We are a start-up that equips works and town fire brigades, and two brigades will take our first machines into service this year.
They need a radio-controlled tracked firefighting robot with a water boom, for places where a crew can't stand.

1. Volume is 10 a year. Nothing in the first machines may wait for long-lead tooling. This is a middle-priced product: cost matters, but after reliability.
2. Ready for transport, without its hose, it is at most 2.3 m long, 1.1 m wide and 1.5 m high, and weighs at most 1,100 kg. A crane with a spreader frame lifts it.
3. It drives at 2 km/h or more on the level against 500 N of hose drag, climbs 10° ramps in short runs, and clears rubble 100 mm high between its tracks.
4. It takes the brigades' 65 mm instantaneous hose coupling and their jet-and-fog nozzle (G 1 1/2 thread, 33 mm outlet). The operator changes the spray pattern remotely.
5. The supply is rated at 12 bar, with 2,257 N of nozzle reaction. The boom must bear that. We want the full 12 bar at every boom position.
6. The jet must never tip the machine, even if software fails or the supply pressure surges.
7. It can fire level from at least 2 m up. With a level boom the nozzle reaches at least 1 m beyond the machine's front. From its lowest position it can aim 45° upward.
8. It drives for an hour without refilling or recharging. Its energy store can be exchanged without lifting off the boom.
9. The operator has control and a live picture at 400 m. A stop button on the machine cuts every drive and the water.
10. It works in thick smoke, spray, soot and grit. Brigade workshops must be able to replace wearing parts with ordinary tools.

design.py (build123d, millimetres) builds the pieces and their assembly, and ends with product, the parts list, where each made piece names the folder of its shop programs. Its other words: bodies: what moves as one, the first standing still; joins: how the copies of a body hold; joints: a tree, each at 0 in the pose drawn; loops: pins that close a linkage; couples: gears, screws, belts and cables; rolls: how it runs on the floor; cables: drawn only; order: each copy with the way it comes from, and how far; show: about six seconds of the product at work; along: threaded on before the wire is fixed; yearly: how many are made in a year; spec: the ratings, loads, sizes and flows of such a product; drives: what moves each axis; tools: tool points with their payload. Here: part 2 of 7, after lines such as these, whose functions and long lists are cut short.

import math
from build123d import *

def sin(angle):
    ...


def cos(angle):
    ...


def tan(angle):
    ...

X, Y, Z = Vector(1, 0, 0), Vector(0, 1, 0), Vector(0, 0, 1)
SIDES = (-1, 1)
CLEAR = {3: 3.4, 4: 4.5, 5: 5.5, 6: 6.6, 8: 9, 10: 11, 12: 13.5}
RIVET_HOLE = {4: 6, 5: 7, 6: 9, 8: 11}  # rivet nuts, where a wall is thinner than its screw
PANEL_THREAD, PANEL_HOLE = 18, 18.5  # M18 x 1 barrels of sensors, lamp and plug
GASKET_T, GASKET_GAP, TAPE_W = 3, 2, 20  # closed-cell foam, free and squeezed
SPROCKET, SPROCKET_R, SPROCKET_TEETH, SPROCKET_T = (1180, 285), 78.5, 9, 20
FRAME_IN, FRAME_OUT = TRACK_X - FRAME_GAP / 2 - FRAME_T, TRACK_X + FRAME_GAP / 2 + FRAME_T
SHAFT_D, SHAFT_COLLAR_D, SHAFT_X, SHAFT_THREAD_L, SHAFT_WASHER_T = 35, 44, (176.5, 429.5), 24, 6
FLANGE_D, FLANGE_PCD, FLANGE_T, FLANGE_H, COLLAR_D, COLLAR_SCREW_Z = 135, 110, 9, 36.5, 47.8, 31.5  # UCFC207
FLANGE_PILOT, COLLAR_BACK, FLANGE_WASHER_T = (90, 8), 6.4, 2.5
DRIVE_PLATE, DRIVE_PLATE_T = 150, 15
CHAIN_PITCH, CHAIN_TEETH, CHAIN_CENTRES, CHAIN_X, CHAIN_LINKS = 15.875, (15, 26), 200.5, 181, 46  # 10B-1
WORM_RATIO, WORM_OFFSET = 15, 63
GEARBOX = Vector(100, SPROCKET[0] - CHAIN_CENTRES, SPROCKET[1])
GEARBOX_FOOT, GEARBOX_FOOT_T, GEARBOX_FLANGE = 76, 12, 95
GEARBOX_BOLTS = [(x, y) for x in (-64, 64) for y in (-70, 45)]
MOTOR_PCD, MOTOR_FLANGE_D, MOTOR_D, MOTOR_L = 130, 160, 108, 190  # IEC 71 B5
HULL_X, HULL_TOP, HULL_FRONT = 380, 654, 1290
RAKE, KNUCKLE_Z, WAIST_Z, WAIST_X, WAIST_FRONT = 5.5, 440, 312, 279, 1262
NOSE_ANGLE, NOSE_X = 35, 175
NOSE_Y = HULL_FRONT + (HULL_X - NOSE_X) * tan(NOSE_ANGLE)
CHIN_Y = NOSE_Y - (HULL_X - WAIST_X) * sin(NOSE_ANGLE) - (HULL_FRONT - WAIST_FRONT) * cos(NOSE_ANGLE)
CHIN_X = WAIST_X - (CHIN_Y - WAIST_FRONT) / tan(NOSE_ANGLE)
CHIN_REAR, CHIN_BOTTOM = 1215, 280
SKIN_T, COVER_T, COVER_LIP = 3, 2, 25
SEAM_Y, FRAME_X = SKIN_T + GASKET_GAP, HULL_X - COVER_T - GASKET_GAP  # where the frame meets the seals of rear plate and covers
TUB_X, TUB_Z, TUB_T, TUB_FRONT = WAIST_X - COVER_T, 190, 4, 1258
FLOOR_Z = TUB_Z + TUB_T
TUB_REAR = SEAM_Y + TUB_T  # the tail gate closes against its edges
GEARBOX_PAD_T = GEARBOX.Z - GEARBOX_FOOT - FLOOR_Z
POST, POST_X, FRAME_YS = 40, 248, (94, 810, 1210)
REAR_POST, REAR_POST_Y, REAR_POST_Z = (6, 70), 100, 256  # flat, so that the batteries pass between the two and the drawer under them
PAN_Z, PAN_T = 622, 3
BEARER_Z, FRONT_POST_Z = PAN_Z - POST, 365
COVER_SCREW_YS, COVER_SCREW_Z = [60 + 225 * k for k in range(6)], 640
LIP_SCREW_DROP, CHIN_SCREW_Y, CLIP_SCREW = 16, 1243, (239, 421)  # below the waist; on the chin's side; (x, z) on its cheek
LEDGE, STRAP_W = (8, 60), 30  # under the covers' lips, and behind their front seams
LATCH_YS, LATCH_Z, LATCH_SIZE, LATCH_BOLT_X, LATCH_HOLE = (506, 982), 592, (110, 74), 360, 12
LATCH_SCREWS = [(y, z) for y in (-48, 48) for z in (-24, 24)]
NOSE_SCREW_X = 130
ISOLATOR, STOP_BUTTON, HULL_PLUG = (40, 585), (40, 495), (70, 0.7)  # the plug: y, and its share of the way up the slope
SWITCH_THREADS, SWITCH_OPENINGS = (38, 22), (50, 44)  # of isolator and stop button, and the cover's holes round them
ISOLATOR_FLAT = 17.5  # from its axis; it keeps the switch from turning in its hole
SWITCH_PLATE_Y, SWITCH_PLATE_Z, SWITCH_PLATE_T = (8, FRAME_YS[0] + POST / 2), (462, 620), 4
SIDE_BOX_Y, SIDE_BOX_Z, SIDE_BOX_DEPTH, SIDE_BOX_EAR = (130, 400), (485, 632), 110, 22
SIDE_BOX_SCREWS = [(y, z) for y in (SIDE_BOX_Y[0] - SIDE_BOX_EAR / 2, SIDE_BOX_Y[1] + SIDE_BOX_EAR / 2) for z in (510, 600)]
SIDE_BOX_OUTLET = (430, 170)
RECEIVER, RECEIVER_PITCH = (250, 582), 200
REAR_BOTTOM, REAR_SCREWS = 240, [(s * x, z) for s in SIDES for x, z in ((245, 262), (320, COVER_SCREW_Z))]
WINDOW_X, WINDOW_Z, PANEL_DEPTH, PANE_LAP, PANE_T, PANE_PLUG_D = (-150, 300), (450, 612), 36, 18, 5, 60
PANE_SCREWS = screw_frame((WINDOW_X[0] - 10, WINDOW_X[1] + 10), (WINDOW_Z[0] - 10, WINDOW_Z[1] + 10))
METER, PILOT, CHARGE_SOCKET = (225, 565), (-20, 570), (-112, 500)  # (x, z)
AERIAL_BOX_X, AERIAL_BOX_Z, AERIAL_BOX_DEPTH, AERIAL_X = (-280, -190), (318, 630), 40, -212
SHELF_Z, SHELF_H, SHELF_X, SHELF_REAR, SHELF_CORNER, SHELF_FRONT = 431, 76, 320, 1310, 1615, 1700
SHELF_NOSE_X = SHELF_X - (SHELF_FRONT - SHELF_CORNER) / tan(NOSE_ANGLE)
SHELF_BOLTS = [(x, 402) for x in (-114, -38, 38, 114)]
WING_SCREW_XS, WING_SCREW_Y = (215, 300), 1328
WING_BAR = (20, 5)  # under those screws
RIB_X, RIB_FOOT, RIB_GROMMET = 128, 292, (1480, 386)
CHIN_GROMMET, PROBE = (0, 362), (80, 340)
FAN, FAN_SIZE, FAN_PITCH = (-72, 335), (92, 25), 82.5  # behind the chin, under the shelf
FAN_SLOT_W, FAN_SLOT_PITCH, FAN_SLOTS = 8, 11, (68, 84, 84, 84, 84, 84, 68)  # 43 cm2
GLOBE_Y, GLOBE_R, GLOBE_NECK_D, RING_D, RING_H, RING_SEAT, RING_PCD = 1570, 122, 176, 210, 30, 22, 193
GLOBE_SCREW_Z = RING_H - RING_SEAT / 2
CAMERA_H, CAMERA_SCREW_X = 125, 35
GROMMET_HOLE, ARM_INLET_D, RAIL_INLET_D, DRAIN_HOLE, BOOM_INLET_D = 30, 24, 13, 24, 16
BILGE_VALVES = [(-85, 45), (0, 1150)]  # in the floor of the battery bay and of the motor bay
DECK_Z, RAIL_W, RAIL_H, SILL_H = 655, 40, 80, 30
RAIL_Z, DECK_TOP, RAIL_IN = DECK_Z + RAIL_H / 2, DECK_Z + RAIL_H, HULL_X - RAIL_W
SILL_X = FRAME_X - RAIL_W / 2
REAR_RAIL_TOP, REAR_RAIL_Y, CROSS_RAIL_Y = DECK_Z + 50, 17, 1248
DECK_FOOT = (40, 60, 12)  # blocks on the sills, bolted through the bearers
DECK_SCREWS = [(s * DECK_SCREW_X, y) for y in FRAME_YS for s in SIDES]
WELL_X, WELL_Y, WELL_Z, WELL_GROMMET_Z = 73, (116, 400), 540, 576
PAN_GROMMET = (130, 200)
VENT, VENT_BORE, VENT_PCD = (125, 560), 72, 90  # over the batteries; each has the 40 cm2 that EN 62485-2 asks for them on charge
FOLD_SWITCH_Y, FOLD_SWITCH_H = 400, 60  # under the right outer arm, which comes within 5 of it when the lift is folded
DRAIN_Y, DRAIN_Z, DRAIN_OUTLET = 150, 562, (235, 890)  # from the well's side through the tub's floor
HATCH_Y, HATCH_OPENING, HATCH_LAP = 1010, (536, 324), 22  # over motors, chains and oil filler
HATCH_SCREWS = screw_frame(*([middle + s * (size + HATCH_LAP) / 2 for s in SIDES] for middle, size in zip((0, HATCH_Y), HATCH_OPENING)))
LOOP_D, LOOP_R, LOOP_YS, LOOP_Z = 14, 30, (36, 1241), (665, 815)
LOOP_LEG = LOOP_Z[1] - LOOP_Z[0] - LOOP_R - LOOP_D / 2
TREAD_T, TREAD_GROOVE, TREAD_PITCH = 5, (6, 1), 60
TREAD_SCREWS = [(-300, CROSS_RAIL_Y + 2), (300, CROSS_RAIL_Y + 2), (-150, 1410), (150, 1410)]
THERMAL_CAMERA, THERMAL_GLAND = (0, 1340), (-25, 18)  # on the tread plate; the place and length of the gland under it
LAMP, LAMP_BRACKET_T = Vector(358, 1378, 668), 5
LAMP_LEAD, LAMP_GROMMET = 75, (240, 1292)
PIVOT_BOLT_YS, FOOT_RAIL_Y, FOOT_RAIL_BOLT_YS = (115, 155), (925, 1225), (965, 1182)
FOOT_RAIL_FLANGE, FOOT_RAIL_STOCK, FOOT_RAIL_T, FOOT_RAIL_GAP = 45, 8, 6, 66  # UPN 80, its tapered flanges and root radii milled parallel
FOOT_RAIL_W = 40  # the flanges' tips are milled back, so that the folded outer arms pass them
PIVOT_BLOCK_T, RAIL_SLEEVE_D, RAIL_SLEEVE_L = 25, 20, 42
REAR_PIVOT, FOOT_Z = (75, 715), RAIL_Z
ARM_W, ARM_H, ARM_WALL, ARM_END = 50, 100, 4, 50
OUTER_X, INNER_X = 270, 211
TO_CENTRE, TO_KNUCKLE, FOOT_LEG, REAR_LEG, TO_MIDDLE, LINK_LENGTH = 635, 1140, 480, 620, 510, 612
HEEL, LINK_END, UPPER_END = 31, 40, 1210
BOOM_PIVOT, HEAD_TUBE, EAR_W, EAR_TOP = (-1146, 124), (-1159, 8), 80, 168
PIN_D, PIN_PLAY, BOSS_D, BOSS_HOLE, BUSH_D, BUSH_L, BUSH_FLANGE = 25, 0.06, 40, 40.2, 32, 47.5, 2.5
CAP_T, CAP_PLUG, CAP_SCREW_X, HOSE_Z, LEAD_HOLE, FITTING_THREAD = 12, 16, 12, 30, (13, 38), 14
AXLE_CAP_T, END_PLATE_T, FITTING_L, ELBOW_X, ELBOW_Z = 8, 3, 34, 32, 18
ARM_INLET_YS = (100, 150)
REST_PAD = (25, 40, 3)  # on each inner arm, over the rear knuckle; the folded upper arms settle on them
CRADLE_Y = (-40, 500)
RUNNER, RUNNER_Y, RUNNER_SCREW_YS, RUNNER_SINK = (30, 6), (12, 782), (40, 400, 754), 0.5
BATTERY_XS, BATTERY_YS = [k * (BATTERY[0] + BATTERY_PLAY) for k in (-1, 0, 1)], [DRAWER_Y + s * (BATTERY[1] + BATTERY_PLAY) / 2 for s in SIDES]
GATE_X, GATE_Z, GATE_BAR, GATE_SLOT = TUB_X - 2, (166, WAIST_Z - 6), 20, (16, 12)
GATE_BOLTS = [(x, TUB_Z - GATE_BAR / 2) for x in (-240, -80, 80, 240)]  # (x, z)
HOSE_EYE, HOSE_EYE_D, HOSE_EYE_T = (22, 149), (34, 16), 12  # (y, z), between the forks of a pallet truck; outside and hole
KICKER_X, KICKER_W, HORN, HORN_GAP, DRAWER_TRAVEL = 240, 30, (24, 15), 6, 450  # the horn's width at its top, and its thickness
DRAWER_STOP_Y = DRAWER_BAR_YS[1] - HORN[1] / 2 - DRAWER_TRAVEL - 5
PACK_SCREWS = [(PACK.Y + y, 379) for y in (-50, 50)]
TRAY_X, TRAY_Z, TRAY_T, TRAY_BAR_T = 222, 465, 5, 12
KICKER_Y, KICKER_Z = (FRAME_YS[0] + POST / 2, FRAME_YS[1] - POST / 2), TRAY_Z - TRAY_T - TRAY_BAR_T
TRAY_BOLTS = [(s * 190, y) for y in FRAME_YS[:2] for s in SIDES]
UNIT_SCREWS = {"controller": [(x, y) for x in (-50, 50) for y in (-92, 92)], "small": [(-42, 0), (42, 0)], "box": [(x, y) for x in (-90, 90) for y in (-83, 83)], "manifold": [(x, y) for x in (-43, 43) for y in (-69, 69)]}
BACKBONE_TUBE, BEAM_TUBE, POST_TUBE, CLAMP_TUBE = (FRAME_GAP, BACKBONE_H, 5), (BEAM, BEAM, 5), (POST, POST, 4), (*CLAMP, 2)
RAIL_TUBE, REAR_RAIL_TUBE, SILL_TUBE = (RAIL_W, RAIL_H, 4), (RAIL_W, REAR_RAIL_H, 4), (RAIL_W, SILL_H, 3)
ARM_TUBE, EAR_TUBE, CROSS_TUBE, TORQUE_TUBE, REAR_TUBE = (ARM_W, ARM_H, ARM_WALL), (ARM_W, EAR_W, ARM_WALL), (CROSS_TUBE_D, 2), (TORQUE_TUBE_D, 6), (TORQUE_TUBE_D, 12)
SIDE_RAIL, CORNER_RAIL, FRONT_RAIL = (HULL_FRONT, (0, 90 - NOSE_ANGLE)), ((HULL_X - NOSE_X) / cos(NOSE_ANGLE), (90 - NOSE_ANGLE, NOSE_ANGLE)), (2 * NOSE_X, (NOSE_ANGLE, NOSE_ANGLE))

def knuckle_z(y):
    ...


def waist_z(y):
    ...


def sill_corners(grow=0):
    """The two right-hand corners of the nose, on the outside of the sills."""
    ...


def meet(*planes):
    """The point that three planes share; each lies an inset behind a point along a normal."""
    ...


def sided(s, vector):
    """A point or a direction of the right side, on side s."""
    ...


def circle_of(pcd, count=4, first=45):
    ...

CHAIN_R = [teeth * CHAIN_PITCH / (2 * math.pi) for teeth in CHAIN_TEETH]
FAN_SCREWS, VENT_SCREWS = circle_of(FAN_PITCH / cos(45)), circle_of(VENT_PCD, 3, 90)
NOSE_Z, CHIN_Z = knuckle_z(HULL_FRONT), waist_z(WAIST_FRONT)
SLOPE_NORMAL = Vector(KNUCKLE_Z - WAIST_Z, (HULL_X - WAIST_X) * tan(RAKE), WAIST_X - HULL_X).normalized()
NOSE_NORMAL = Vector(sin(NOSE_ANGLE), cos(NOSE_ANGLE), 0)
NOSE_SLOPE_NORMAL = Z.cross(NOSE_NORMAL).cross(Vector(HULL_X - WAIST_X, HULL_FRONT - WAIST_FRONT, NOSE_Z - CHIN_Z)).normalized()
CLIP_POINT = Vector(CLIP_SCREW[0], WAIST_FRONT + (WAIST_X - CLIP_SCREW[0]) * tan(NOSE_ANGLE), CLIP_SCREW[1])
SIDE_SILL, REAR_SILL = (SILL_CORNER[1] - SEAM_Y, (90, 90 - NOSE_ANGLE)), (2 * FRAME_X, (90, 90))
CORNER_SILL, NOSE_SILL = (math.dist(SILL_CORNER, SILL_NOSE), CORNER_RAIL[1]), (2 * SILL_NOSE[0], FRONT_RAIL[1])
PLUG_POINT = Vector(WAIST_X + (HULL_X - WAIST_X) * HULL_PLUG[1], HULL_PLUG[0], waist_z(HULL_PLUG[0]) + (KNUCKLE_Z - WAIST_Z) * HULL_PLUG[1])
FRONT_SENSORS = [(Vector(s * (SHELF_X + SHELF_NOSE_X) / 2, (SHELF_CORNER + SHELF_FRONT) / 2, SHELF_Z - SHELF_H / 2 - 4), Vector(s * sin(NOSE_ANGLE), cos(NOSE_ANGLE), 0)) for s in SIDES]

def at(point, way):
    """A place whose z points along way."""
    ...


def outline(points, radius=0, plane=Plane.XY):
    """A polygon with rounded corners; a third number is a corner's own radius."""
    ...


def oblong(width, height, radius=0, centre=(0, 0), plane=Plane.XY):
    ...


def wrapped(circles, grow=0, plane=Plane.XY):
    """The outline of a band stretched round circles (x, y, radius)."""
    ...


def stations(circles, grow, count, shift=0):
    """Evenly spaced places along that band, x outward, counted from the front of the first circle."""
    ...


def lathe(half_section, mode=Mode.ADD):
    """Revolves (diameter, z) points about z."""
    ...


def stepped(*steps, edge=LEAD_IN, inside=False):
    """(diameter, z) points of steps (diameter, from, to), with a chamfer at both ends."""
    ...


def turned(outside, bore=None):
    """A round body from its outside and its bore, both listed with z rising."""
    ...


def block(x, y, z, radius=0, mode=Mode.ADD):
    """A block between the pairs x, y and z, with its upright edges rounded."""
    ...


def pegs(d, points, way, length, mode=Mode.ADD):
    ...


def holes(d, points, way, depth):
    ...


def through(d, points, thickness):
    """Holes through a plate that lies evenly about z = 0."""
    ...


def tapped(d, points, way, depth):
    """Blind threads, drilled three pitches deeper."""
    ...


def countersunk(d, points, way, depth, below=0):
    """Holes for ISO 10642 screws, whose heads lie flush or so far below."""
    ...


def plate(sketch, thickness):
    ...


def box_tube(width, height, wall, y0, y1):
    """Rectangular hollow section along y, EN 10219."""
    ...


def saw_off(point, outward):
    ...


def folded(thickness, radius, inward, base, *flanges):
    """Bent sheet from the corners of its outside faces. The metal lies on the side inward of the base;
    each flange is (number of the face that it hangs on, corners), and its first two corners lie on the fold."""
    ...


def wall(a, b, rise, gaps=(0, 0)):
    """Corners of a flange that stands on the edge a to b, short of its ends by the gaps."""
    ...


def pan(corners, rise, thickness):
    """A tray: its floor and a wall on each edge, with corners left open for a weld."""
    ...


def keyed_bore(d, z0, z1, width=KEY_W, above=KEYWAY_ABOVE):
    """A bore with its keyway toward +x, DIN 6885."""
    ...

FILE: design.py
def ring(outside, bore, z0, z1):
    with BuildPart() as piece:
        turned(stepped((outside, z0, z1), edge=0), stepped((bore, z0, z1), edge=0))
    return piece.part


def make_flange_bearing_ring():
    with BuildPart() as piece:
        add(ring(COLLAR_D, SHAFT_D, -COLLAR_BACK, FLANGE_H))
        holes(6, [Z * COLLAR_SCREW_Z], X, COLLAR_D)
    return piece.part


def make_v_ring():
    with BuildPart() as seal:
        lathe([(SHAFT_D - 1, 3), (47, 0), (47, 1), (41, 4), (43, 7), (43, 9), (SHAFT_D - 1, 9)])
    return seal.part


def make_drive_plate():
    with BuildPart() as piece:
        plate(oblong(DRIVE_PLATE, DRIVE_PLATE, 20), DRIVE_PLATE_T)
        through(FLANGE_PILOT[0] + 0.4, [(0, 0)], DRIVE_PLATE_T)
        through(12, circle_of(FLANGE_PCD), DRIVE_PLATE_T)
    return piece.part


def chain_teeth(k):
    Cylinder(CHAIN_R[k] + 4, 9)
    with PolarLocations(CHAIN_R[k], CHAIN_TEETH[k]):
        Cylinder(5.3, 9, mode=Mode.SUBTRACT)
    with PolarLocations(CHAIN_R[k] + 4, CHAIN_TEETH[k]):
        Cylinder(6.5, 9, mode=Mode.SUBTRACT)


def make_chain_pinion():
    with BuildPart() as pinion:
        chain_teeth(0)
        pegs(50, [-Z * 25], Z, 21)
        keyed_bore(25, -25, 4.5, 8)
        holes(6, [(-25, 0, -15)], X, 14)
    return pinion.part


def make_chain_wheel():
    end = TUB_X - TUB_T - DRIVE_PLATE_T - FLANGE_H - CHAIN_X
    with BuildPart() as wheel:
        chain_teeth(1)
        pegs(64, [-Z * 5], Z, end + 5)
        keyed_bore(SHAFT_D, -5, end)
    return wheel.part


def make_chain():
    loop = [(0, 0, CHAIN_R[1]), (-CHAIN_CENTRES, 0, CHAIN_R[0])]
    with BuildPart() as chain:
        plate(wrapped(loop, 7), 16)
        extrude(wrapped(loop, -7), 8, both=True, mode=Mode.SUBTRACT)
        extrude(wrapped(loop, 8), 4.8, both=True, mode=Mode.SUBTRACT)
        with Locations(*stations(loop, 0, CHAIN_LINKS)):
            Cylinder(5.08, 12)
    return chain.part


def make_gearbox():
    with BuildPart() as case:
        plate(oblong(174, 140, 22, (-15, 2), Plane.YZ), 102)
        block((-GEARBOX_FOOT, GEARBOX_FOOT), (-92, 65), (-GEARBOX_FOOT, GEARBOX_FOOT_T - GEARBOX_FOOT), 8)
        pegs(76, [(0, -WORM_OFFSET, 50)], Z, GEARBOX_FLANGE - 50)
        pegs(MOTOR_FLANGE_D, [(0, -WORM_OFFSET, GEARBOX_FLANGE)], -Z, 14)
        holes(108, [-X * 36], X, 72)
        holes(35.2, [-X * 51], X, 102)
        holes(26.2, [(0, -WORM_OFFSET, GEARBOX_FLANGE)], -Z, 150)
        holes(36, [(0, -WORM_OFFSET, -26)], Z, 52)
        holes(8, [(x, y - WORM_OFFSET, GEARBOX_FLANGE) for x, y in circle_of(MOTOR_PCD)], -Z, 14)
        with BuildSketch(Plane.XY.offset(-GEARBOX_FOOT)):
            with Locations(*GEARBOX_BOLTS):
                SlotCenterToCenter(14, CLEAR[10], 90)
        extrude(amount=GEARBOX_FOOT_T, mode=Mode.SUBTRACT)
    return case.part


def make_worm_wheel():
    end = CHAIN_X + 4.5 - GEARBOX.X
    with BuildPart() as wheel:
        turned(stepped((35, -51, -35.8), (50, -35.8, -14), (93.6, -14, 14), (50, 14, 35.8), (35, 35.8, end - 29.5), (25, end - 29.5, end)))
        block((0, 15.5), (-4, 4), (end - 28, end - 2))
    return wheel.part


def make_worm():
    with BuildPart() as worm:
        turned(stepped((26, -149.8, -120), (32, -120, -95), (31.8, -95, -70), (26, -70, -2)))
        keyed_bore(14, -32, -2, 5, 2.3)
    return worm.part


def make_gearbox_pad():
    with BuildPart() as pad:
        plate(oblong(170, 170, 10, (0, -13)), GEARBOX_PAD_T)
        through(10, GEARBOX_BOLTS, GEARBOX_PAD_T)
    return pad.part


def make_motor_stator():
    with BuildPart() as stator:
        lathe([(14.2, 0), (MOTOR_FLANGE_D, 0), (MOTOR_FLANGE_D, 10), (MOTOR_D, 10), (MOTOR_D, MOTOR_L), (14.2, MOTOR_L), (14.2, MOTOR_L - 12), (72, MOTOR_L - 12), (72, 14), (14.2, 14)])
        holes(CLEAR[8], circle_of(MOTOR_PCD), Z, 10)
        pegs(12, [(s * 16, -48, 150) for s in SIDES], -Y, 16)
    return stator.part


def make_motor_rotor():
    with BuildPart() as rotor:
        turned(stepped((14, -30, 14.2), (20, 14.2, 30), (70, 30, 135), (40, 135, MOTOR_L - 12.2), (14, MOTOR_L - 12.2, MOTOR_L + 6), (76, MOTOR_L + 6, MOTOR_L + 12)))
        block((0, 9), (-2.5, 2.5), (-28, -4))
    return rotor.part


def make_motor_brake():
    with BuildPart() as brake:
        lathe([(80, 0), (100, 0), (100, 36), (94, 40), (0, 40), (0, 12.3), (80, 12.3)])
        pegs(12, [(0, -45, 6)], -Y, 12)
    return brake.part


# ---- Chassis
def plain_tube(width, height, wall, length):
    with BuildPart() as tube:
        box_tube(width, height, wall, -length / 2, length / 2)
    return tube.part


def make_cross_beam():
    return plain_tube(*BEAM_TUBE, 2 * FRAME_IN)


def make_post():
    return plain_tube(*POST_TUBE, BEARER_Z - FLOOR_Z)


def bar(width, height, length):
    """Flat or square bar along y."""
    with BuildPart() as piece:
        Box(width, length, height)
    return piece.part


def make_rear_post():
    return bar(*REAR_POST, BEARER_Z - REAR_POST_Z)


def make_cover_ledge():
    return bar(LEDGE[0], *LEDGE)


def make_front_post():
    return plain_tube(*POST_TUBE, BEARER_Z - FRONT_POST_Z)


def make_battery_stop():
    return plain_tube(*POST_TUBE, 2 * POST_X - POST)


def make_tray_rail():
    with BuildPart() as rail:
        box_tube(*POST_TUBE, POST / 2 - POST_X, POST_X - POST / 2)
        holes(RIVET_HOLE[6], [(0, x, POST / 2) for x, _ in TRAY_BOLTS[:2]], -Z, 5)
    return rail.part


def make_tray_bar():
    with BuildPart() as piece:
        add(bar(POST, TRAY_BAR_T, 2 * (TUB_X - TUB_T - REAR_POST[0])))
        through(6, [(0, x) for x, _ in TRAY_BOLTS[:2]], TRAY_BAR_T)
    return piece.part


def make_kicker():
    """It lies over a horn of the battery drawer, and carries the screw that stops it."""
    with BuildPart() as piece:
        block((-KICKER_W / 2, KICKER_W / 2), KICKER_Y, (-TRAY_BAR_T / 2, TRAY_BAR_T / 2))
        through(10, [(0, DRAWER_STOP_Y)], TRAY_BAR_T)
    return piece.part


def make_gate_bar():
    """Welded under the rear edge of the tub's floor."""
    with BuildPart() as piece:
        add(bar(GATE_BAR, GATE_BAR, 2 * (TUB_X - 12)))
        through(10, [(0, x) for x, _ in GATE_BOLTS], GATE_BAR)
    return piece.part


def make_hose_eye():
    """Drawn in (y, z), and welded under the gate bar. The hose's strap hooks in here, so that the hose pulls low."""
    y, z = HOSE_EYE
    with BuildPart() as eye:
        plate(outline([(TUB_REAR + 3, z), (TUB_REAR + GATE_BAR, z), (TUB_REAR + GATE_BAR, TUB_Z - GATE_BAR), (TUB_REAR + 3, TUB_Z - GATE_BAR)]), HOSE_EYE_T)
        pegs(HOSE_EYE_D[0], [(y, z, -HOSE_EYE_T / 2)], Z, HOSE_EYE_T)
        through(HOSE_EYE_D[1], [HOSE_EYE], HOSE_EYE_T)
    return eye.part


def make_bearer():
    with BuildPart() as bearer:
        box_tube(*POST_TUBE, SWITCH_PLATE_T - FRAME_X, FRAME_X - SWITCH_PLATE_T)
        through(RAIL_SLEEVE_D + 0.2, [(0, x) for x, _ in DECK_SCREWS[:2]], POST)
    return bearer.part


def make_switch_plate():
    """Drawn in (y, z). It keeps isolator and stop button on the chassis when the cover is off."""
    (y0, y1), (z0, z1) = SWITCH_PLATE_Y, SWITCH_PLATE_Z
    with BuildPart() as piece:
        plate(outline([(y0, z0), (y1, z0), (y1, z1), (y0, z1)], 4), SWITCH_PLATE_T)
        for d, point in zip(SWITCH_THREADS, (ISOLATOR, STOP_BUTTON)):
            through(d + 0.5, [point], SWITCH_PLATE_T)
        plate(oblong(20, 4, 0, (ISOLATOR[0], ISOLATOR[1] - ISOLATOR_FLAT - 2.25)), SWITCH_PLATE_T)
    return piece.part


def make_switch_gasket():
    with BuildPart() as gasket:
        plate(oblong(2 * (ISOLATOR[0] - SWITCH_PLATE_Y[0]), SWITCH_PLATE_Z[1] - SWITCH_PLATE_Z[0], 4, (ISOLATOR[0], sum(SWITCH_PLATE_Z) / 2)), GASKET_T)
        for d, point in zip(SWITCH_OPENINGS, (ISOLATOR, STOP_BUTTON)):
            through(d, [point], GASKET_T)
    return gasket.part


def lip_screws(ys=COVER_SCREW_YS):
    return [(y, waist_z(y) - LIP_SCREW_DROP) for y in ys]


def make_tub():
    """Open at the rear, for the battery drawer."""
    rise = CHIN_Y - 6 - TUB_FRONT
    floor = [(-TUB_X, TUB_REAR, TUB_Z), (TUB_X, TUB_REAR, TUB_Z), (TUB_X, TUB_FRONT, TUB_Z), (-TUB_X, TUB_FRONT, TUB_Z)]
    sides = [[(s * TUB_X, TUB_REAR, TUB_Z), (s * TUB_X, TUB_FRONT, TUB_Z), (s * TUB_X, TUB_FRONT, waist_z(TUB_FRONT) - 3), (s * TUB_X, TUB_REAR, waist_z(TUB_REAR) - 3)] for s in SIDES]
    belly = [(x, TUB_FRONT + up, TUB_Z + up) for x, up in ((-268, 0), (268, 0), (268, 7), (CHIN_X + 1, rise), (-CHIN_X - 1, rise), (-268, 7))]
    with BuildPart() as tub:
        folded(TUB_T, 5, Z, floor, (0, sides[0]), (0, sides[1]), (0, belly))
        for s in SIDES:
            for d, points in ((SHAFT_D + 3, [SPROCKET]), (4, lip_screws([*COVER_SCREW_YS, CHIN_SCREW_Y])), (CLEAR[6], PACK_SCREWS)):
                holes(d, [(s * TUB_X, y, z) for y, z in points], -X * s, TUB_T)
        holes(DRAIN_HOLE, [(x, y, TUB_Z) for x, y in (DRAIN_OUTLET, *BILGE_VALVES)], Z, TUB_T)
        holes(4, [(x, y, TUB_Z) for x in BATTERY_XS for y in RUNNER_SCREW_YS], Z, TUB_T)
    return tub.part


# ---- Hull skin, drawn in its place
def side_cover():
    """The right-hand cover, with the holes that both sides have."""
    rear, front, waist = SEAM_Y, HULL_FRONT - 0.5, WAIST_FRONT - 0.5
    top = [(HULL_X, rear, knuckle_z(rear)), (HULL_X, front, knuckle_z(front)), (HULL_X, front, HULL_TOP), (HULL_X, rear, HULL_TOP)]
    slope = [top[0], top[1], (WAIST_X, waist, waist_z(waist)), (WAIST_X, rear, waist_z(rear))]
    folded(COVER_T, 2, -X, top, (0, slope), (1, wall(slope[3], (WAIST_X, CHIN_REAR - 2, waist_z(CHIN_REAR - 2)), -Z * COVER_LIP)))
    holes(CLEAR[5] + 0.5, [(HULL_X, y, COVER_SCREW_Z) for y in COVER_SCREW_YS], -X, COVER_T)
    holes(CLEAR[4] + 0.5, [(WAIST_X, y, z) for y, z in lip_screws()], -X, COVER_T)
    for y in LATCH_YS:
        extrude(oblong(84, 60, 4, (y, LATCH_Z - 1), Plane.YZ.offset(HULL_X)), -COVER_T, mode=Mode.SUBTRACT)
        holes(RIVET_HOLE[4], [(HULL_X, y + dy, LATCH_Z + dz) for dy, dz in LATCH_SCREWS], -X, COVER_T)


def make_right_cover():
    with BuildPart() as cover:
        side_cover()
    return cover.part


def make_left_cover():
    with BuildPart() as cover:
        side_cover()
        for d, point in zip(SWITCH_OPENINGS, (ISOLATOR, STOP_BUTTON)):
            holes(d, [(HULL_X, *point)], -X, COVER_T)
        holes(RIVET_HOLE[4], [(HULL_X, y, z) for y, z in SIDE_BOX_SCREWS] + [(HULL_X, RECEIVER[0] + s * RECEIVER_PITCH / 2, RECEIVER[1]) for s in SIDES], -X, COVER_T)
        holes(PANEL_HOLE, [PLUG_POINT + SLOPE_NORMAL], -SLOPE_NORMAL, COVER_T + 2)
        mirror(about=Plane.YZ, mode=Mode.REPLACE)
    return cover.part


def behind_seam(s, thickness, radius, inset, back, width, top):
    """A strip that follows the front edge of the cover on side s, an inset behind its outside and so far back from the nose."""
    corner = Vector(HULL_X, HULL_FRONT, NOSE_Z)
    side, slope, band, under = (corner, X, inset), (corner, SLOPE_NORMAL, inset), (corner, NOSE_NORMAL, SKIN_T), (corner, NOSE_SLOPE_NORMAL, SKIN_T)
    fold = min(meet(side, slope, band), meet(side, slope, under), key=lambda point: point.Y)
    edge = [meet(side, band, (Z * top, Z, 0)), fold, meet(slope, under, (Z * CHIN_Z, Z, -6))]
    front, rear = ([point - Vector(0, gone, gone * tan(RAKE) * (k > 0)) for k, point in enumerate(edge)] for gone in (back, back + width))
    folded(thickness, radius, -X, [front[1], rear[1], rear[0], front[0]], (0, [front[1], rear[1], rear[2], front[2]]))
    if s < 0:
        mirror(about=Plane.YZ, mode=Mode.REPLACE)


def make_nose_strap(s):
    """Backs the seam between nose and cover"""
    with BuildPart() as strap:
        behind_seam(s, COVER_T, 2, HULL_X - FRAME_X, 0, STRAP_W, PAN_Z + PAN_T)
    return strap.part


def make_strap_seal(s):
    with BuildPart() as seal:
        behind_seam(s, GASKET_T, 2 + COVER_T, HULL_X - FRAME_X - GASKET_T, 2, TAPE_W, COVER_SCREW_Z - TAPE_W / 2)
    return seal.part


def nose_line(side_x, side_y, front_x, front_y, z, gap):
    """Corners of the three-sided nose from left to right, short of the side covers by a gap."""
    x, y = side_x - gap * cos(NOSE_ANGLE), side_y + gap * sin(NOSE_ANGLE)
    return [Vector(-x, y, z), Vector(-front_x, front_y, z), Vector(front_x, front_y, z), Vector(x, y, z)]


def three_faces(low, high):
    folded(SKIN_T, 3, -Y, [low[1], low[2], high[2], high[1]], (0, [low[1], high[1], high[0], low[0]]), (0, [low[2], high[2], high[3], low[3]]))


def make_nose_band():
    with BuildPart() as band:
        three_faces(*(nose_line(HULL_X, HULL_FRONT, NOSE_X, NOSE_Y, z, 3) for z in (NOSE_Z, HULL_TOP)))
        holes(CLEAR[5], [(s * NOSE_SCREW_X, NOSE_Y, COVER_SCREW_Z) for s in SIDES], -Y, SKIN_T)
    return band.part


def make_nose_slope():
    low, high = nose_line(WAIST_X, WAIST_FRONT, CHIN_X, CHIN_Y, CHIN_Z, 4), nose_line(HULL_X, HULL_FRONT, NOSE_X, NOSE_Y, NOSE_Z, 4)
    with BuildPart() as slope:
        three_faces(low, [b + (a - b) * (1.3 / (NOSE_Z - CHIN_Z)) for a, b in zip(low, high)])
    return slope.part


def make_chin():
    x = TUB_X + SKIN_T
    corner = WAIST_FRONT - (x - WAIST_X) * tan(NOSE_ANGLE)
    front = [(-CHIN_X, CHIN_Y, CHIN_BOTTOM), (CHIN_X, CHIN_Y, CHIN_BOTTOM), (CHIN_X, CHIN_Y, CHIN_Z), (-CHIN_X, CHIN_Y, CHIN_Z)]
    cheeks = [(0, [(s * CHIN_X, CHIN_Y, CHIN_BOTTOM), (s * CHIN_X, CHIN_Y, CHIN_Z), (s * x, corner, CHIN_Z), (s * x, corner, TUB_Z)]) for s in SIDES]
    sides = [(k, [(s * x, corner, TUB_Z), (s * x, corner, CHIN_Z - 3), (s * x, CHIN_REAR, waist_z(CHIN_REAR) - 3), (s * x, CHIN_REAR, TUB_Z)]) for k, s in enumerate(SIDES, 1)]
    with BuildPart() as chin:
        folded(SKIN_T, 3, -Y, front, *cheeks, *sides)
        for d, points in ((RIVET_HOLE[6], SHELF_BOLTS), (GROMMET_HOLE, [CHIN_GROMMET]), (PANEL_HOLE, [PROBE]), (CLEAR[4], [(FAN[0] + x, FAN[1] + z) for x, z in FAN_SCREWS])):
            holes(d, [(x, CHIN_Y, z) for x, z in points], -Y, SKIN_T)
        with BuildSketch(Plane.XZ.offset(-CHIN_Y)):
            for k, length in enumerate(FAN_SLOTS, -(len(FAN_SLOTS) // 2)):
                with Locations((FAN[0], FAN[1] + k * FAN_SLOT_PITCH)):
                    SlotOverall(length, FAN_SLOT_W)
        extrude(amount=SKIN_T, mode=Mode.SUBTRACT)
        for s in SIDES:
            holes(CLEAR[4], [(s * x, y, z) for y, z in lip_screws([CHIN_SCREW_Y])], -X * s, SKIN_T)
            holes(CLEAR[6], [sided(s, CLIP_POINT)], -sided(s, NOSE_NORMAL), SKIN_T)
    return chin.part


def make_fan():
    """It blows outside air over the motors and the batteries, and out of the deck's vents"""
    side, depth = FAN_SIZE
    with BuildPart() as fan:  # rotor and frame are drawn as one
        extrude(oblong(side, side, 5), depth)
        holes(side - 4, [Z * 0], Z, depth)
        holes(CLEAR[4], FAN_SCREWS, Z, depth)
        pegs(36, [Z * 3], Z, depth - 3)
        with Locations(Z * (depth - 1.5)), PolarLocations(side / 3, 4):
            Box(side / 3 - 2, 4, 3)
        with Locations(Z * 11), PolarLocations(side / 3 - 1, 7):
            Box(side / 3 - 4, 18, 1.5, rotation=(40, 0, 0))
    return fan.part


def make_loom_clip():
    """A P-clip on the inside of the chin; its eye lies toward +x"""
    with BuildPart() as clip:
        block((-8, 22), (-7, 7), (0, 2))
        pegs(22, [(22, -7, 11)], Y, 14)
        holes(16, [(22, -7, 11)], Y, 14)
        holes(CLEAR[6], [Z * 0], Z, 2)
    return clip.part


def make_wing_bar():
    """Welded to the chin's right cheek, under the shelf's wing."""
    ys = [WING_SCREW_Y + s * WING_BAR[0] / 2 for s in SIDES]
    with BuildPart() as piece:
        plate(outline([(CHIN_X + (CHIN_Y - y) / tan(NOSE_ANGLE), y) for y in ys[::-1]] + [(WING_SCREW_XS[1] + 10, y, 3) for y in ys]), WING_BAR[1])
        through(5, [(x, WING_SCREW_Y) for x in WING_SCREW_XS], WING_BAR[1])
    return piece.part


def make_shelf():
    right = [(SHELF_X, SHELF_REAR), (SHELF_X, SHELF_CORNER), (SHELF_NOSE_X, SHELF_FRONT)]
    edge = [Vector(x, y, SHELF_Z) for x, y in right + [(-x, y) for x, y in right[::-1]]]
    skirts = []
    for k, (a, b) in enumerate(zip(edge, edge[1:])):
        neck, leaf = (wall(a - Z * top, b - Z * top, -Z * (low - top), (gap * (k > 0), gap * (k < 4))) for top, low, gap in ((0, 8, 5), (12, SHELF_H, 1.8)))
        skirts.append((0, [*neck[:3], *leaf[1:], leaf[0], neck[3]]))
    back = wall((16 - CHIN_X, CHIN_Y, SHELF_Z), (CHIN_X - 16, CHIN_Y, SHELF_Z), -Z * 44)
    notch = [(CHIN_X + 2 + (CHIN_Y - y) / tan(NOSE_ANGLE), y) for y in (SHELF_REAR - 1, CHIN_Y + 9)]
    with BuildPart() as shelf:
        folded(SKIN_T, 3, -Z, edge, *skirts)
        extrude(outline(notch + [(-x, y) for x, y in notch[::-1]], plane=Plane.XY.offset(SHELF_Z)), -SKIN_T, mode=Mode.SUBTRACT)
        folded(SKIN_T, 3, -Z, wall(back[0], back[1], Y * 20), (0, back))
        holes(CLEAR[6], [(x, CHIN_Y, z) for x, z in SHELF_BOLTS], Y, SKIN_T)
        holes(CLEAR[5], [(x, GLOBE_Y + y, SHELF_Z) for x, y in circle_of(RING_PCD)] + [(s * x, WING_SCREW_Y, SHELF_Z) for s in SIDES for x in WING_SCREW_XS], -Z, SKIN_T)
        holes(CLEAR[4], [(s * CAMERA_SCREW_X, GLOBE_Y, SHELF_Z) for s in SIDES], -Z, SKIN_T)
        holes(GROMMET_HOLE, [(0, GLOBE_Y, SHELF_Z)], -Z, SKIN_T)
        for point, way in FRONT_SENSORS:
            holes(PANEL_HOLE, [point + way], -way, SKIN_T + 2)
    return shelf.part


def make_shelf_rib():
    """Drawn in (y, z); its foot bears on the chin."""
    rear, front, top, step = CHIN_Y + SKIN_T, SHELF_FRONT - SKIN_T, SHELF_Z - SKIN_T, SHELF_Z - 45
    with BuildPart() as rib:
        plate(outline([(CHIN_Y, RIB_FOOT), (CHIN_Y + 15, RIB_FOOT), (front, top - 33), (front, top - 6), (front - 6, top), (rear + 6, top), (rear, top - 6), (rear, step), (CHIN_Y, step)]), SKIN_T)
        through(GROMMET_HOLE, [RIB_GROMMET], SKIN_T)
    return rib.part


def globe_ring_blank():
    with BuildPart() as blank:
        turned(stepped((RING_D, 0, RING_H), edge=2), stepped((160, 0, RING_H - RING_SEAT), (GLOBE_NECK_D + 1, RING_H - RING_SEAT, RING_H), edge=1, inside=True))
    return blank.part


def make_globe_ring():
    blank = globe_ring_blank()
    with BuildPart() as piece:
        add(blank)
        tapped(5, circle_of(RING_PCD), Z, 12)
        for way in (X, Y):
            holes(4, [Z * GLOBE_SCREW_Z - way * RING_D], way, 2 * RING_D)
    return piece.part


def make_globe():
    """The clear cover over the camera."""
    centre = RING_SEAT + 1 + math.sqrt(GLOBE_R**2 - (GLOBE_NECK_D / 2) ** 2)
    with BuildPart() as globe:
        for less, mode in ((0, Mode.ADD), (3, Mode.SUBTRACT)):
            with Locations(Z * centre):
                Sphere(GLOBE_R - less, mode=mode)
            pegs(GLOBE_NECK_D - 2 * less, [Z * 0], Z, 40, mode)
        saw_off((0, 0, 0), -Z)
        for way in (X, Y):
            holes(CLEAR[5], [Z * RING_SEAT / 2 - way * RING_D], way, 2 * RING_D)
    return globe.part


def make_camera_base():
    with BuildPart() as base:
        lathe([(0, 0), (110, 0), (110, 36), (96, 50), (20.2, 50), (20.2, 30), (0, 30)])
        holes(4, [X * s * CAMERA_SCREW_X for s in SIDES], Z, 10)
    return base.part


def make_camera_yoke():
    with BuildPart() as yoke:
        lathe([(0, 30), (20, 30), (20, 50.5), (92, 50.5), (84, 64), (0, 64)])
        for s in SIDES:
            extrude(wrapped([(0, CAMERA_H, 16), (0, 76, 20)], plane=Plane.YZ.offset(s * 33)), s * 8)
        holes(10.2, [(-41, 0, CAMERA_H)], X, 82)
    return yoke.part


def make_camera_head():
    with BuildPart() as head:
        Sphere(44)
        Box(65, 90, 90, mode=Mode.INTERSECT)
        pegs(10, [-X * 41], X, 82)
        pegs(46, [Y * 0], Y, 46)
        holes(36, [Y * 46], -Y, 4)
    return head.part


def rear_outline(side=0, bottom=0):
    """Drawn in (x, z), or so far inside the plate's edges."""
    right = [(WAIST_X - side, REAR_BOTTOM + bottom, 6), (WAIST_X - side, WAIST_Z + side / 3, 3), (HULL_X - side, KNUCKLE_Z + side / 3, 3), (HULL_X - side, HULL_TOP - side, 2)]
    return outline(right + [(-x, z, r) for x, z, r in right[::-1]])


def make_rear_gasket():
    """Seals on the tail gate, the rear sill and the edges of tub and covers"""
    with BuildPart() as gasket:
        plate(rear_outline(), GASKET_T)
        extrude(rear_outline(28, 40), GASKET_T, both=True, mode=Mode.SUBTRACT)
        through(CLEAR[6], REAR_SCREWS, GASKET_T)
    return gasket.part


def make_rear_plate():
    with BuildPart() as rear:
        plate(rear_outline(), SKIN_T)
        extrude(window(0, 4), SKIN_T, both=True, mode=Mode.SUBTRACT)
        through(CLEAR[6], REAR_SCREWS, SKIN_T)
        through(3, PANE_SCREWS, SKIN_T)
        through(GROMMET_HOLE, [(AERIAL_X, AERIAL_BOX_Z[1] - 70)], SKIN_T)
    return rear.part


def window(grow, radius):
    return oblong(WINDOW_X[1] - WINDOW_X[0] + 2 * grow, WINDOW_Z[1] - WINDOW_Z[0] + 2 * grow, radius, (sum(WINDOW_X) / 2, sum(WINDOW_Z) / 2))


def make_pane():
    with BuildPart() as pane:
        plate(window(PANE_LAP + 2, 8), PANE_T)
        through(4, PANE_SCREWS, PANE_T)
        through(PANE_PLUG_D, [CHARGE_SOCKET], PANE_T)
    return pane.part


def make_pane_gasket():
    with BuildPart() as gasket:
        plate(window(PANE_LAP, 8), GASKET_T)
        extrude(window(0, 4), GASKET_T, both=True, mode=Mode.SUBTRACT)
        through(CLEAR[3], PANE_SCREWS, GASKET_T)
    return gasket.part


def panel_screws():
    return [(METER[0] + s * 37, METER[1]) for s in SIDES] + [(CHARGE_SOCKET[0], CHARGE_SOCKET[1] + s * 28) for s in SIDES]

def make_panel():
    (x0, x1), (z0, z1), back = WINDOW_X, WINDOW_Z, SKIN_T + PANEL_DEPTH
    with BuildPart() as panel:
        folded(COVER_T, 2, -Y, *pan([(x0 - 3, back, z0 - 3), (x1 + 3, back, z0 - 3), (x1 + 3, back, z1 + 3), (x0 - 3, back, z1 + 3)], -Y * PANEL_DEPTH, COVER_T))
        for d, points in ((45, [METER]), (PANEL_HOLE, [PILOT]), (30, [CHARGE_SOCKET]), (RIVET_HOLE[4], panel_screws())):
            holes(d, [(x, back, z) for x, z in points], -Y, COVER_T)
    return panel.part


def make_aerial_box():
    (x0, x1), (z0, z1), y = AERIAL_BOX_X, AERIAL_BOX_Z, -AERIAL_BOX_DEPTH
    with BuildPart() as box:
        folded(COVER_T, 2, Y, *pan([(x0, y, z0), (x1, y, z0), (x1, y, z1), (x0, y, z1)], Y * AERIAL_BOX_DEPTH, COVER_T))
        holes(RIVET_HOLE[5], [(AERIAL_X, y / 2, z1)], -Z, COVER_T)
    return box.part


def make_side_box():
    """Of plastic, so that the radio's aerial works inside it."""
    (y0, y1), (z0, z1), x = SIDE_BOX_Y, SIDE_BOX_Z, -HULL_X - SIDE_BOX_DEPTH
    face, bottom, front, top, rear = pan([(x, y0, z0), (x, y1, z0), (x, y1, z1), (x, y0, z1)], X * SIDE_BOX_DEPTH, COVER_T)
    ears = []
    for k, (_, corners), s in ((2, front, 1), (4, rear, -1)):
        corners[2:] = [corner - X * COVER_T for corner in corners[2:]]
        ears.append((k, wall(corners[2], corners[3], Y * s * SIDE_BOX_EAR)))
    with BuildPart() as box:
        folded(COVER_T, 2, X, face, bottom, front, top, rear, *ears)
        holes(CLEAR[4], [(-HULL_X, y, z) for y, z in SIDE_BOX_SCREWS], -X, COVER_T)
        extrude(oblong(62, 36, 3, (x + 43, 562), Plane.XZ.offset(-y0)), -COVER_T, mode=Mode.SUBTRACT)
        holes(GROMMET_HOLE, [(-SIDE_BOX_OUTLET[0], SIDE_BOX_OUTLET[1], z0)], Z, COVER_T)
    return box.part


# ---- Deck
def mitred_rail(length, turns, tube=RAIL_TUBE):
    """A deck rail whose outside, toward +x, has this length; the frame turns by these angles at its ends."""
    box_tube(*tube, 0, length)
    for end, turn, s in zip((0, length), turns, SIDES):
        if turn:
            saw_off((RAIL_W / 2, end, 0), (-sin(turn / 2), s * cos(turn / 2), 0))


def make_side_rail():
    with BuildPart() as rail:
        mitred_rail(*SIDE_RAIL)
        holes(RAIL_SLEEVE_D + 0.2, [(RAIL_W / 2, y, 0) for y in PIVOT_BOLT_YS + FOOT_RAIL_BOLT_YS], -X, RAIL_W)
    return rail.part


def make_rail_sleeve():
    return sleeve(RAIL_SLEEVE_D, CLEAR[10], 0, RAIL_SLEEVE_L)


def make_corner_rail():
    with BuildPart() as rail:
        mitred_rail(*CORNER_RAIL)
        holes(RAIL_INLET_D, [(RAIL_W / 2, LAMP_LEAD, 0)], -X, RAIL_W)
    return rail.part


def make_front_rail():
    with BuildPart() as rail:
        mitred_rail(*FRONT_RAIL)
        holes(4, [(y - NOSE_Y + RAIL_W / 2, NOSE_X - x, RAIL_H / 2) for x, y in TREAD_SCREWS[2:]], -Z, 5)
    return rail.part


def make_cross_rail():
    with BuildPart() as rail:
        box_tube(*RAIL_TUBE, -RAIL_IN, RAIL_IN)
        holes(4, [(y - CROSS_RAIL_Y, x, RAIL_H / 2) for x, y in TREAD_SCREWS[:2]], -Z, 5)
    return rail.part


def make_rear_rail():
    return plain_tube(*REAR_RAIL_TUBE, 2 * RAIL_IN)


def make_rail_cap():
    with BuildPart() as cap:
        plate(oblong(RAIL_W - 4, RAIL_H - 4, 6), END_PLATE_T)
    return cap.part


def make_hose_guard():
    with BuildPart() as guard:
        folded(3, 3, -Z, wall((-175, 0, 0), (175, 0, 0), Y * 32), (0, wall((-175, 0, 0), (175, 0, 0), -Z * 30)))
    return guard.part


def make_side_sill():
    """The right-hand one; the left is the same, turned over. The six sills are a closed rim round the pan."""
    with BuildPart() as sill:
        mitred_rail(*SIDE_SILL, SILL_TUBE)
        holes(RIVET_HOLE[5], [(RAIL_W / 2, y - SEAM_Y, 0) for y in COVER_SCREW_YS], -X, 4)
        holes(LATCH_HOLE, [(LATCH_BOLT_X - SILL_X, y - SEAM_Y, -SILL_H / 2) for y in LATCH_YS], Z, SILL_H)
    return sill.part


def make_corner_sill():
    with BuildPart() as sill:
        mitred_rail(*CORNER_SILL, SILL_TUBE)
    return sill.part


def cross_sill(length, turns, d, screw_x):
    with BuildPart() as sill:
        mitred_rail(length, turns, SILL_TUBE)
        holes(RIVET_HOLE[d], [(RAIL_W / 2, length / 2 + s * screw_x, 0) for s in SIDES], -X, 4)
    return sill.part


def make_rear_sill():
    return cross_sill(*REAR_SILL, 6, REAR_SCREWS[-1][0])


def make_nose_sill():
    return cross_sill(*NOSE_SILL, 5, NOSE_SCREW_X)


def sill_outline(grow, rear, radius=0):
    right = [(FRAME_X + grow, rear), *sill_corners(grow)]
    return outline(right + [(-x, y) for x, y in right[::-1]], radius)


def make_sill_seal():
    """Between the sills and both covers and the nose band"""
    with BuildPart() as seal:
        plate(sill_outline(GASKET_T, SEAM_Y + 1), TAPE_W)
        extrude(sill_outline(0, 0), TAPE_W, both=True, mode=Mode.SUBTRACT)
        holes(CLEAR[5], [(-HULL_X, y, 0) for y in COVER_SCREW_YS], X, 2 * HULL_X)
        holes(CLEAR[5], [(s * NOSE_SCREW_X, NOSE_Y, 0) for s in SIDES], -Y, 2 * GASKET_T)
    return seal.part


def make_deck_foot():
    with BuildPart() as foot:
        plate(oblong(*DECK_FOOT[:2], 3), DECK_FOOT[2])
        through(CLEAR[10], [(0, 0)], DECK_FOOT[2])
    return foot.part


def deck_outline(inset, rear, radius):
    right = [(HULL_X - inset, rear), (HULL_X - inset, HULL_FRONT - inset * tan(45 - NOSE_ANGLE / 2)), (NOSE_X - inset * tan(NOSE_ANGLE / 2), NOSE_Y - inset)]
    return outline(right + [(-x, y) for x, y in right[::-1]], radius)


def make_deck_pan():
    with BuildPart() as deck:
        plate(sill_outline(-2.5, SEAM_Y + 2.5, 4), PAN_T)
        extrude(oblong(2 * WELL_X - 8, WELL_Y[1] - WELL_Y[0] - 8, 4, (0, sum(WELL_Y) / 2)), PAN_T, both=True, mode=Mode.SUBTRACT)
        extrude(hatch_outline(0), PAN_T, both=True, mode=Mode.SUBTRACT)
        through(RIVET_HOLE[5], HATCH_SCREWS, PAN_T)
        through(CLEAR[10], DECK_SCREWS, PAN_T)
        through(LATCH_HOLE, [(s * LATCH_BOLT_X, y) for s in SIDES for y in LATCH_YS], PAN_T)
        through(GROMMET_HOLE, [(s * PAN_GROMMET[0], PAN_GROMMET[1]) for s in SIDES] + [(s * LAMP_GROMMET[0], LAMP_GROMMET[1]) for s in SIDES], PAN_T)
        through(VENT_BORE, [(s * VENT[0], VENT[1]) for s in SIDES], PAN_T)
        through(CLEAR[5], [(s * VENT[0] + x, VENT[1] + y) for s in SIDES for x, y in VENT_SCREWS], PAN_T)
        through(PANEL_HOLE, [(OUTER_X, FOLD_SWITCH_Y)], PAN_T)
    return deck.part


def make_vent():
    """A mushroom vent, screwed on from below. Its pipe ends above the sills, and its cap keeps the spray out"""
    # The screen under the cap is not drawn
    with BuildPart() as vent:
        turned([(104, 0), (104, 10), (VENT_BORE + 6, 10), (VENT_BORE + 6, 45)], [(VENT_BORE, 0), (VENT_BORE, 45)])
        lathe([(112, 35), (116, 35), (116, 62), (104, 68), (0, 68), (0, 66), (103, 66), (112, 61)])
        with Locations(Z * 55), PolarLocations(VENT_BORE / 2 + 1.5, 3):
            Box(2, 4, 24)
        holes(5, VENT_SCREWS, Z, 9)
    return vent.part


def hatch_outline(lap):
    return oblong(*(size + 2 * lap for size in HATCH_OPENING), 10, (0, HATCH_Y))


def make_hatch():
    with BuildPart() as hatch:
        plate(hatch_outline(HATCH_LAP), PAN_T)
        through(CLEAR[5], HATCH_SCREWS, PAN_T)
    return hatch.part


def make_hatch_gasket():
    with BuildPart() as gasket:
        plate(hatch_outline(HATCH_LAP), GASKET_T)
        extrude(hatch_outline(0), GASKET_T, both=True, mode=Mode.SUBTRACT)
        through(CLEAR[5], HATCH_SCREWS, GASKET_T)
    return gasket.part


def make_well():
    with BuildPart() as well:
        folded(SKIN_T, 3, Z, *pan([(-WELL_X, WELL_Y[0], WELL_Z), (WELL_X, WELL_Y[0], WELL_Z), (WELL_X, WELL_Y[1], WELL_Z), (-WELL_X, WELL_Y[1], WELL_Z)], Z * (PAN_Z - WELL_Z), SKIN_T))
        holes(GROMMET_HOLE, [(0, WELL_Y[1], WELL_GROMMET_Z)], -Y, SKIN_T)
        holes(DRAIN_HOLE, [(WELL_X, DRAIN_Y, DRAIN_Z)], -X, SKIN_T)
    return well.part


def make_lifting_loop():
    with BuildPart() as loop:
        with BuildLine(Plane.YZ):
            Line((-LOOP_R, 0), (-LOOP_R, LOOP_LEG))
            ThreePointArc((-LOOP_R, LOOP_LEG), (0, LOOP_LEG + LOOP_R), (LOOP_R, LOOP_LEG))
            Line((LOOP_R, LOOP_LEG), (LOOP_R, 0))
        with BuildSketch():
            with Locations((0, -LOOP_R)):
                Circle(LOOP_D / 2)
        sweep()
    return loop.part


def tread_grooves():
    """Points through which the grooves run, at 45 degrees either way."""
    return [(TREAD_PITCH * k, CROSS_RAIL_Y + 2 - TREAD_PITCH / 2) for k in range(-9, 10)]


def make_tread_plate():
    with BuildPart() as tread:
        extrude(deck_outline(6, CROSS_RAIL_Y - 14, 6), -TREAD_T)
        for s in SIDES:
            with Locations(*[Pos(x, y) * Rot(0, 0, 45 * s) for x, y in tread_grooves()]):
                Box(TREAD_GROOVE[0], 700, 2 * TREAD_GROOVE[1], mode=Mode.SUBTRACT)
        holes(CLEAR[4] + 0.5, TREAD_SCREWS, -Z, TREAD_T)
        holes(5, [(THERMAL_CAMERA[0] + x, THERMAL_CAMERA[1]) for x, _ in UNIT_SCREWS["small"]], -Z, TREAD_T)
        holes(16, [(THERMAL_CAMERA[0], THERMAL_CAMERA[1] + THERMAL_GLAND[0])], -Z, TREAD_T)
    return tread.part


def make_lamp_bracket():
    """Drawn for the right side, about the lamp's screw."""
    root = [(x, HULL_FRONT + (HULL_X - LAMP.X - x) * tan(NOSE_ANGLE) - LAMP.Y) for x in (-48, -8)]
    with BuildPart() as bracket:
        plate(outline([*root, (16, -8, 8), (16, 16, 8), (-16, 16, 8)]), LAMP_BRACKET_T)
        through(CLEAR[8], [(0, 0)], LAMP_BRACKET_T)
    return bracket.part


def make_lamp():
    with BuildPart() as lamp:
        extrude(oblong(58, 74, 16, (0, 37), Plane.XZ.offset(-28)), 54)
        fillet(lamp.edges().group_by(Axis.Y)[0], 10)
        extrude(oblong(46, 62, 12, (0, 37), Plane.XZ.offset(-28)), 4, mode=Mode.SUBTRACT)
        holes(8, [Z * 0], Z, 14)
    return lamp.part


def make_lamp_lens():
    with BuildPart() as lens:
        extrude(oblong(46, 62, 12, (0, 37), Plane.XZ.offset(-32)), 8)
        fillet(lens.edges().group_by(Axis.Y)[-1], 3)
    return lens.part


def make_pivot_block():
    y, z = REAR_PIVOT
    with BuildPart() as piece:
        plate(outline([(y - 32, DECK_Z + 8), (y + 104, DECK_Z + 8), (y + 104, DECK_TOP - 8), (y + 26, z + 30), (y - 32, z + 30)], 10), PIVOT_BLOCK_T)
        through(PIN_D, [REAR_PIVOT], PIVOT_BLOCK_T)
        through(10, [(y, RAIL_Z) for y in PIVOT_BOLT_YS], PIVOT_BLOCK_T)
        holes(8, [REAR_PIVOT], Y, 30)
    return piece.part


def make_foot_rail():
    """A channel whose back lies at x = 0."""
    with BuildPart() as rail:
        block((0, FOOT_RAIL_W), FOOT_RAIL_Y, (-RAIL_H / 2, RAIL_H / 2))
        block((FOOT_RAIL_T, FOOT_RAIL_W), FOOT_RAIL_Y, (-FOOT_RAIL_GAP / 2, FOOT_RAIL_GAP / 2), mode=Mode.SUBTRACT)
        countersunk(10, [(FOOT_RAIL_T, y, 0) for y in FOOT_RAIL_BOLT_YS], -X, FOOT_RAIL_T)
    return rail.part


# ---- Scissor
def cap_place(end, way):
    """An end cap on an arm that lies along y; way is 1 at its front end."""
    return Pos(0, end, 0) * Rot(-90 * way, 0, 0)


def cap_screws(cap):
    return [cap * at((s * CAP_SCREW_X, s * ARM_H / 2, -CAP_PLUG / 2), Y * s) for s in SIDES]


def arm(y0, y1, pivots, caps):
    box_tube(*ARM_TUBE, y0, y1)
    holes(BOSS_HOLE, [(-ARM_W / 2, y, 0) for y in pivots], X, ARM_W)
    for way in caps:
        for screw in cap_screws(cap_place(y1 if way > 0 else y0, way)):
            holes(CLEAR[5], [screw.position], -screw.z_axis.direction, ARM_WALL + 1)


def make_outer_arm():
    with BuildPart() as tube:
        arm(-HEEL, TO_KNUCKLE + ARM_END, (0, TO_CENTRE, TO_KNUCKLE), [1])
        holes(ARM_INLET_D, [(-ARM_W / 2, y, 0) for y in ARM_INLET_YS], X, ARM_WALL)
    return tube.part


def make_inner_arm():
    """The screws of its cap lie flush, under the folded upper arm"""
    with BuildPart() as tube:
        arm(-REAR_LEG - ARM_END, FOOT_LEG + HEEL, (-REAR_LEG, 0, FOOT_LEG), [])
        for screw in cap_screws(cap_place(-REAR_LEG - ARM_END, -1)):
            countersunk(5, [screw.position], -screw.z_axis.direction, ARM_WALL + 1)
    return tube.part


def make_rest_pad():
    with BuildPart() as pad:
        plate(oblong(*REST_PAD[:2], 3), REST_PAD[2])
    return pad.part


def make_upper_arm():
    with BuildPart() as tube:
        arm(-UPPER_END, ARM_END, (-TO_MIDDLE, 0), SIDES)
        holes(PIN_D + 0.2, [(-ARM_W / 2, *HEAD_TUBE)], X, ARM_W)
    return tube.part


def make_short_link():
    with BuildPart() as tube:
        arm(-ARM_END, LINK_LENGTH + LINK_END, (0, LINK_LENGTH), [-1])
    return tube.part


def make_cradle_beam():
    with BuildPart() as tube:
        arm(*CRADLE_Y, (0,), [-1])
    return tube.part


def make_ear():
    """y rises from the upper arm's middle."""
    with BuildPart() as tube:
        box_tube(*EAR_TUBE, ARM_H / 2, EAR_TOP)
        holes(BOSS_HOLE, [(-ARM_W / 2, BOOM_PIVOT[1], 0)], X, ARM_W)
    return tube.part


def end_plate(height):
    with BuildPart() as lid:
        plate(oblong(ARM_W - 4, height - 4, 6), END_PLATE_T)
    return lid.part


def make_end_plate():
    return end_plate(ARM_H)


def make_ear_lid():
    return end_plate(EAR_W)


def cap_rim():
    return oblong(ARM_W, ARM_H, ARM_WALL)


def cap_plug():
    return oblong(ARM_W - 2 * ARM_WALL - 0.4, ARM_H - 2 * ARM_WALL - 0.4, ARM_WALL + 1)


def end_cap():
    extrude(cap_rim(), CAP_T)
    extrude(cap_plug(), -CAP_PLUG)
    for s in SIDES:
        tapped(5, [(s * CAP_SCREW_X, s * (ARM_H / 2 - ARM_WALL - 0.2), -CAP_PLUG / 2)], -Y * s, 10)


def make_end_cap():
    with BuildPart() as cap:
        end_cap()
    return cap.part
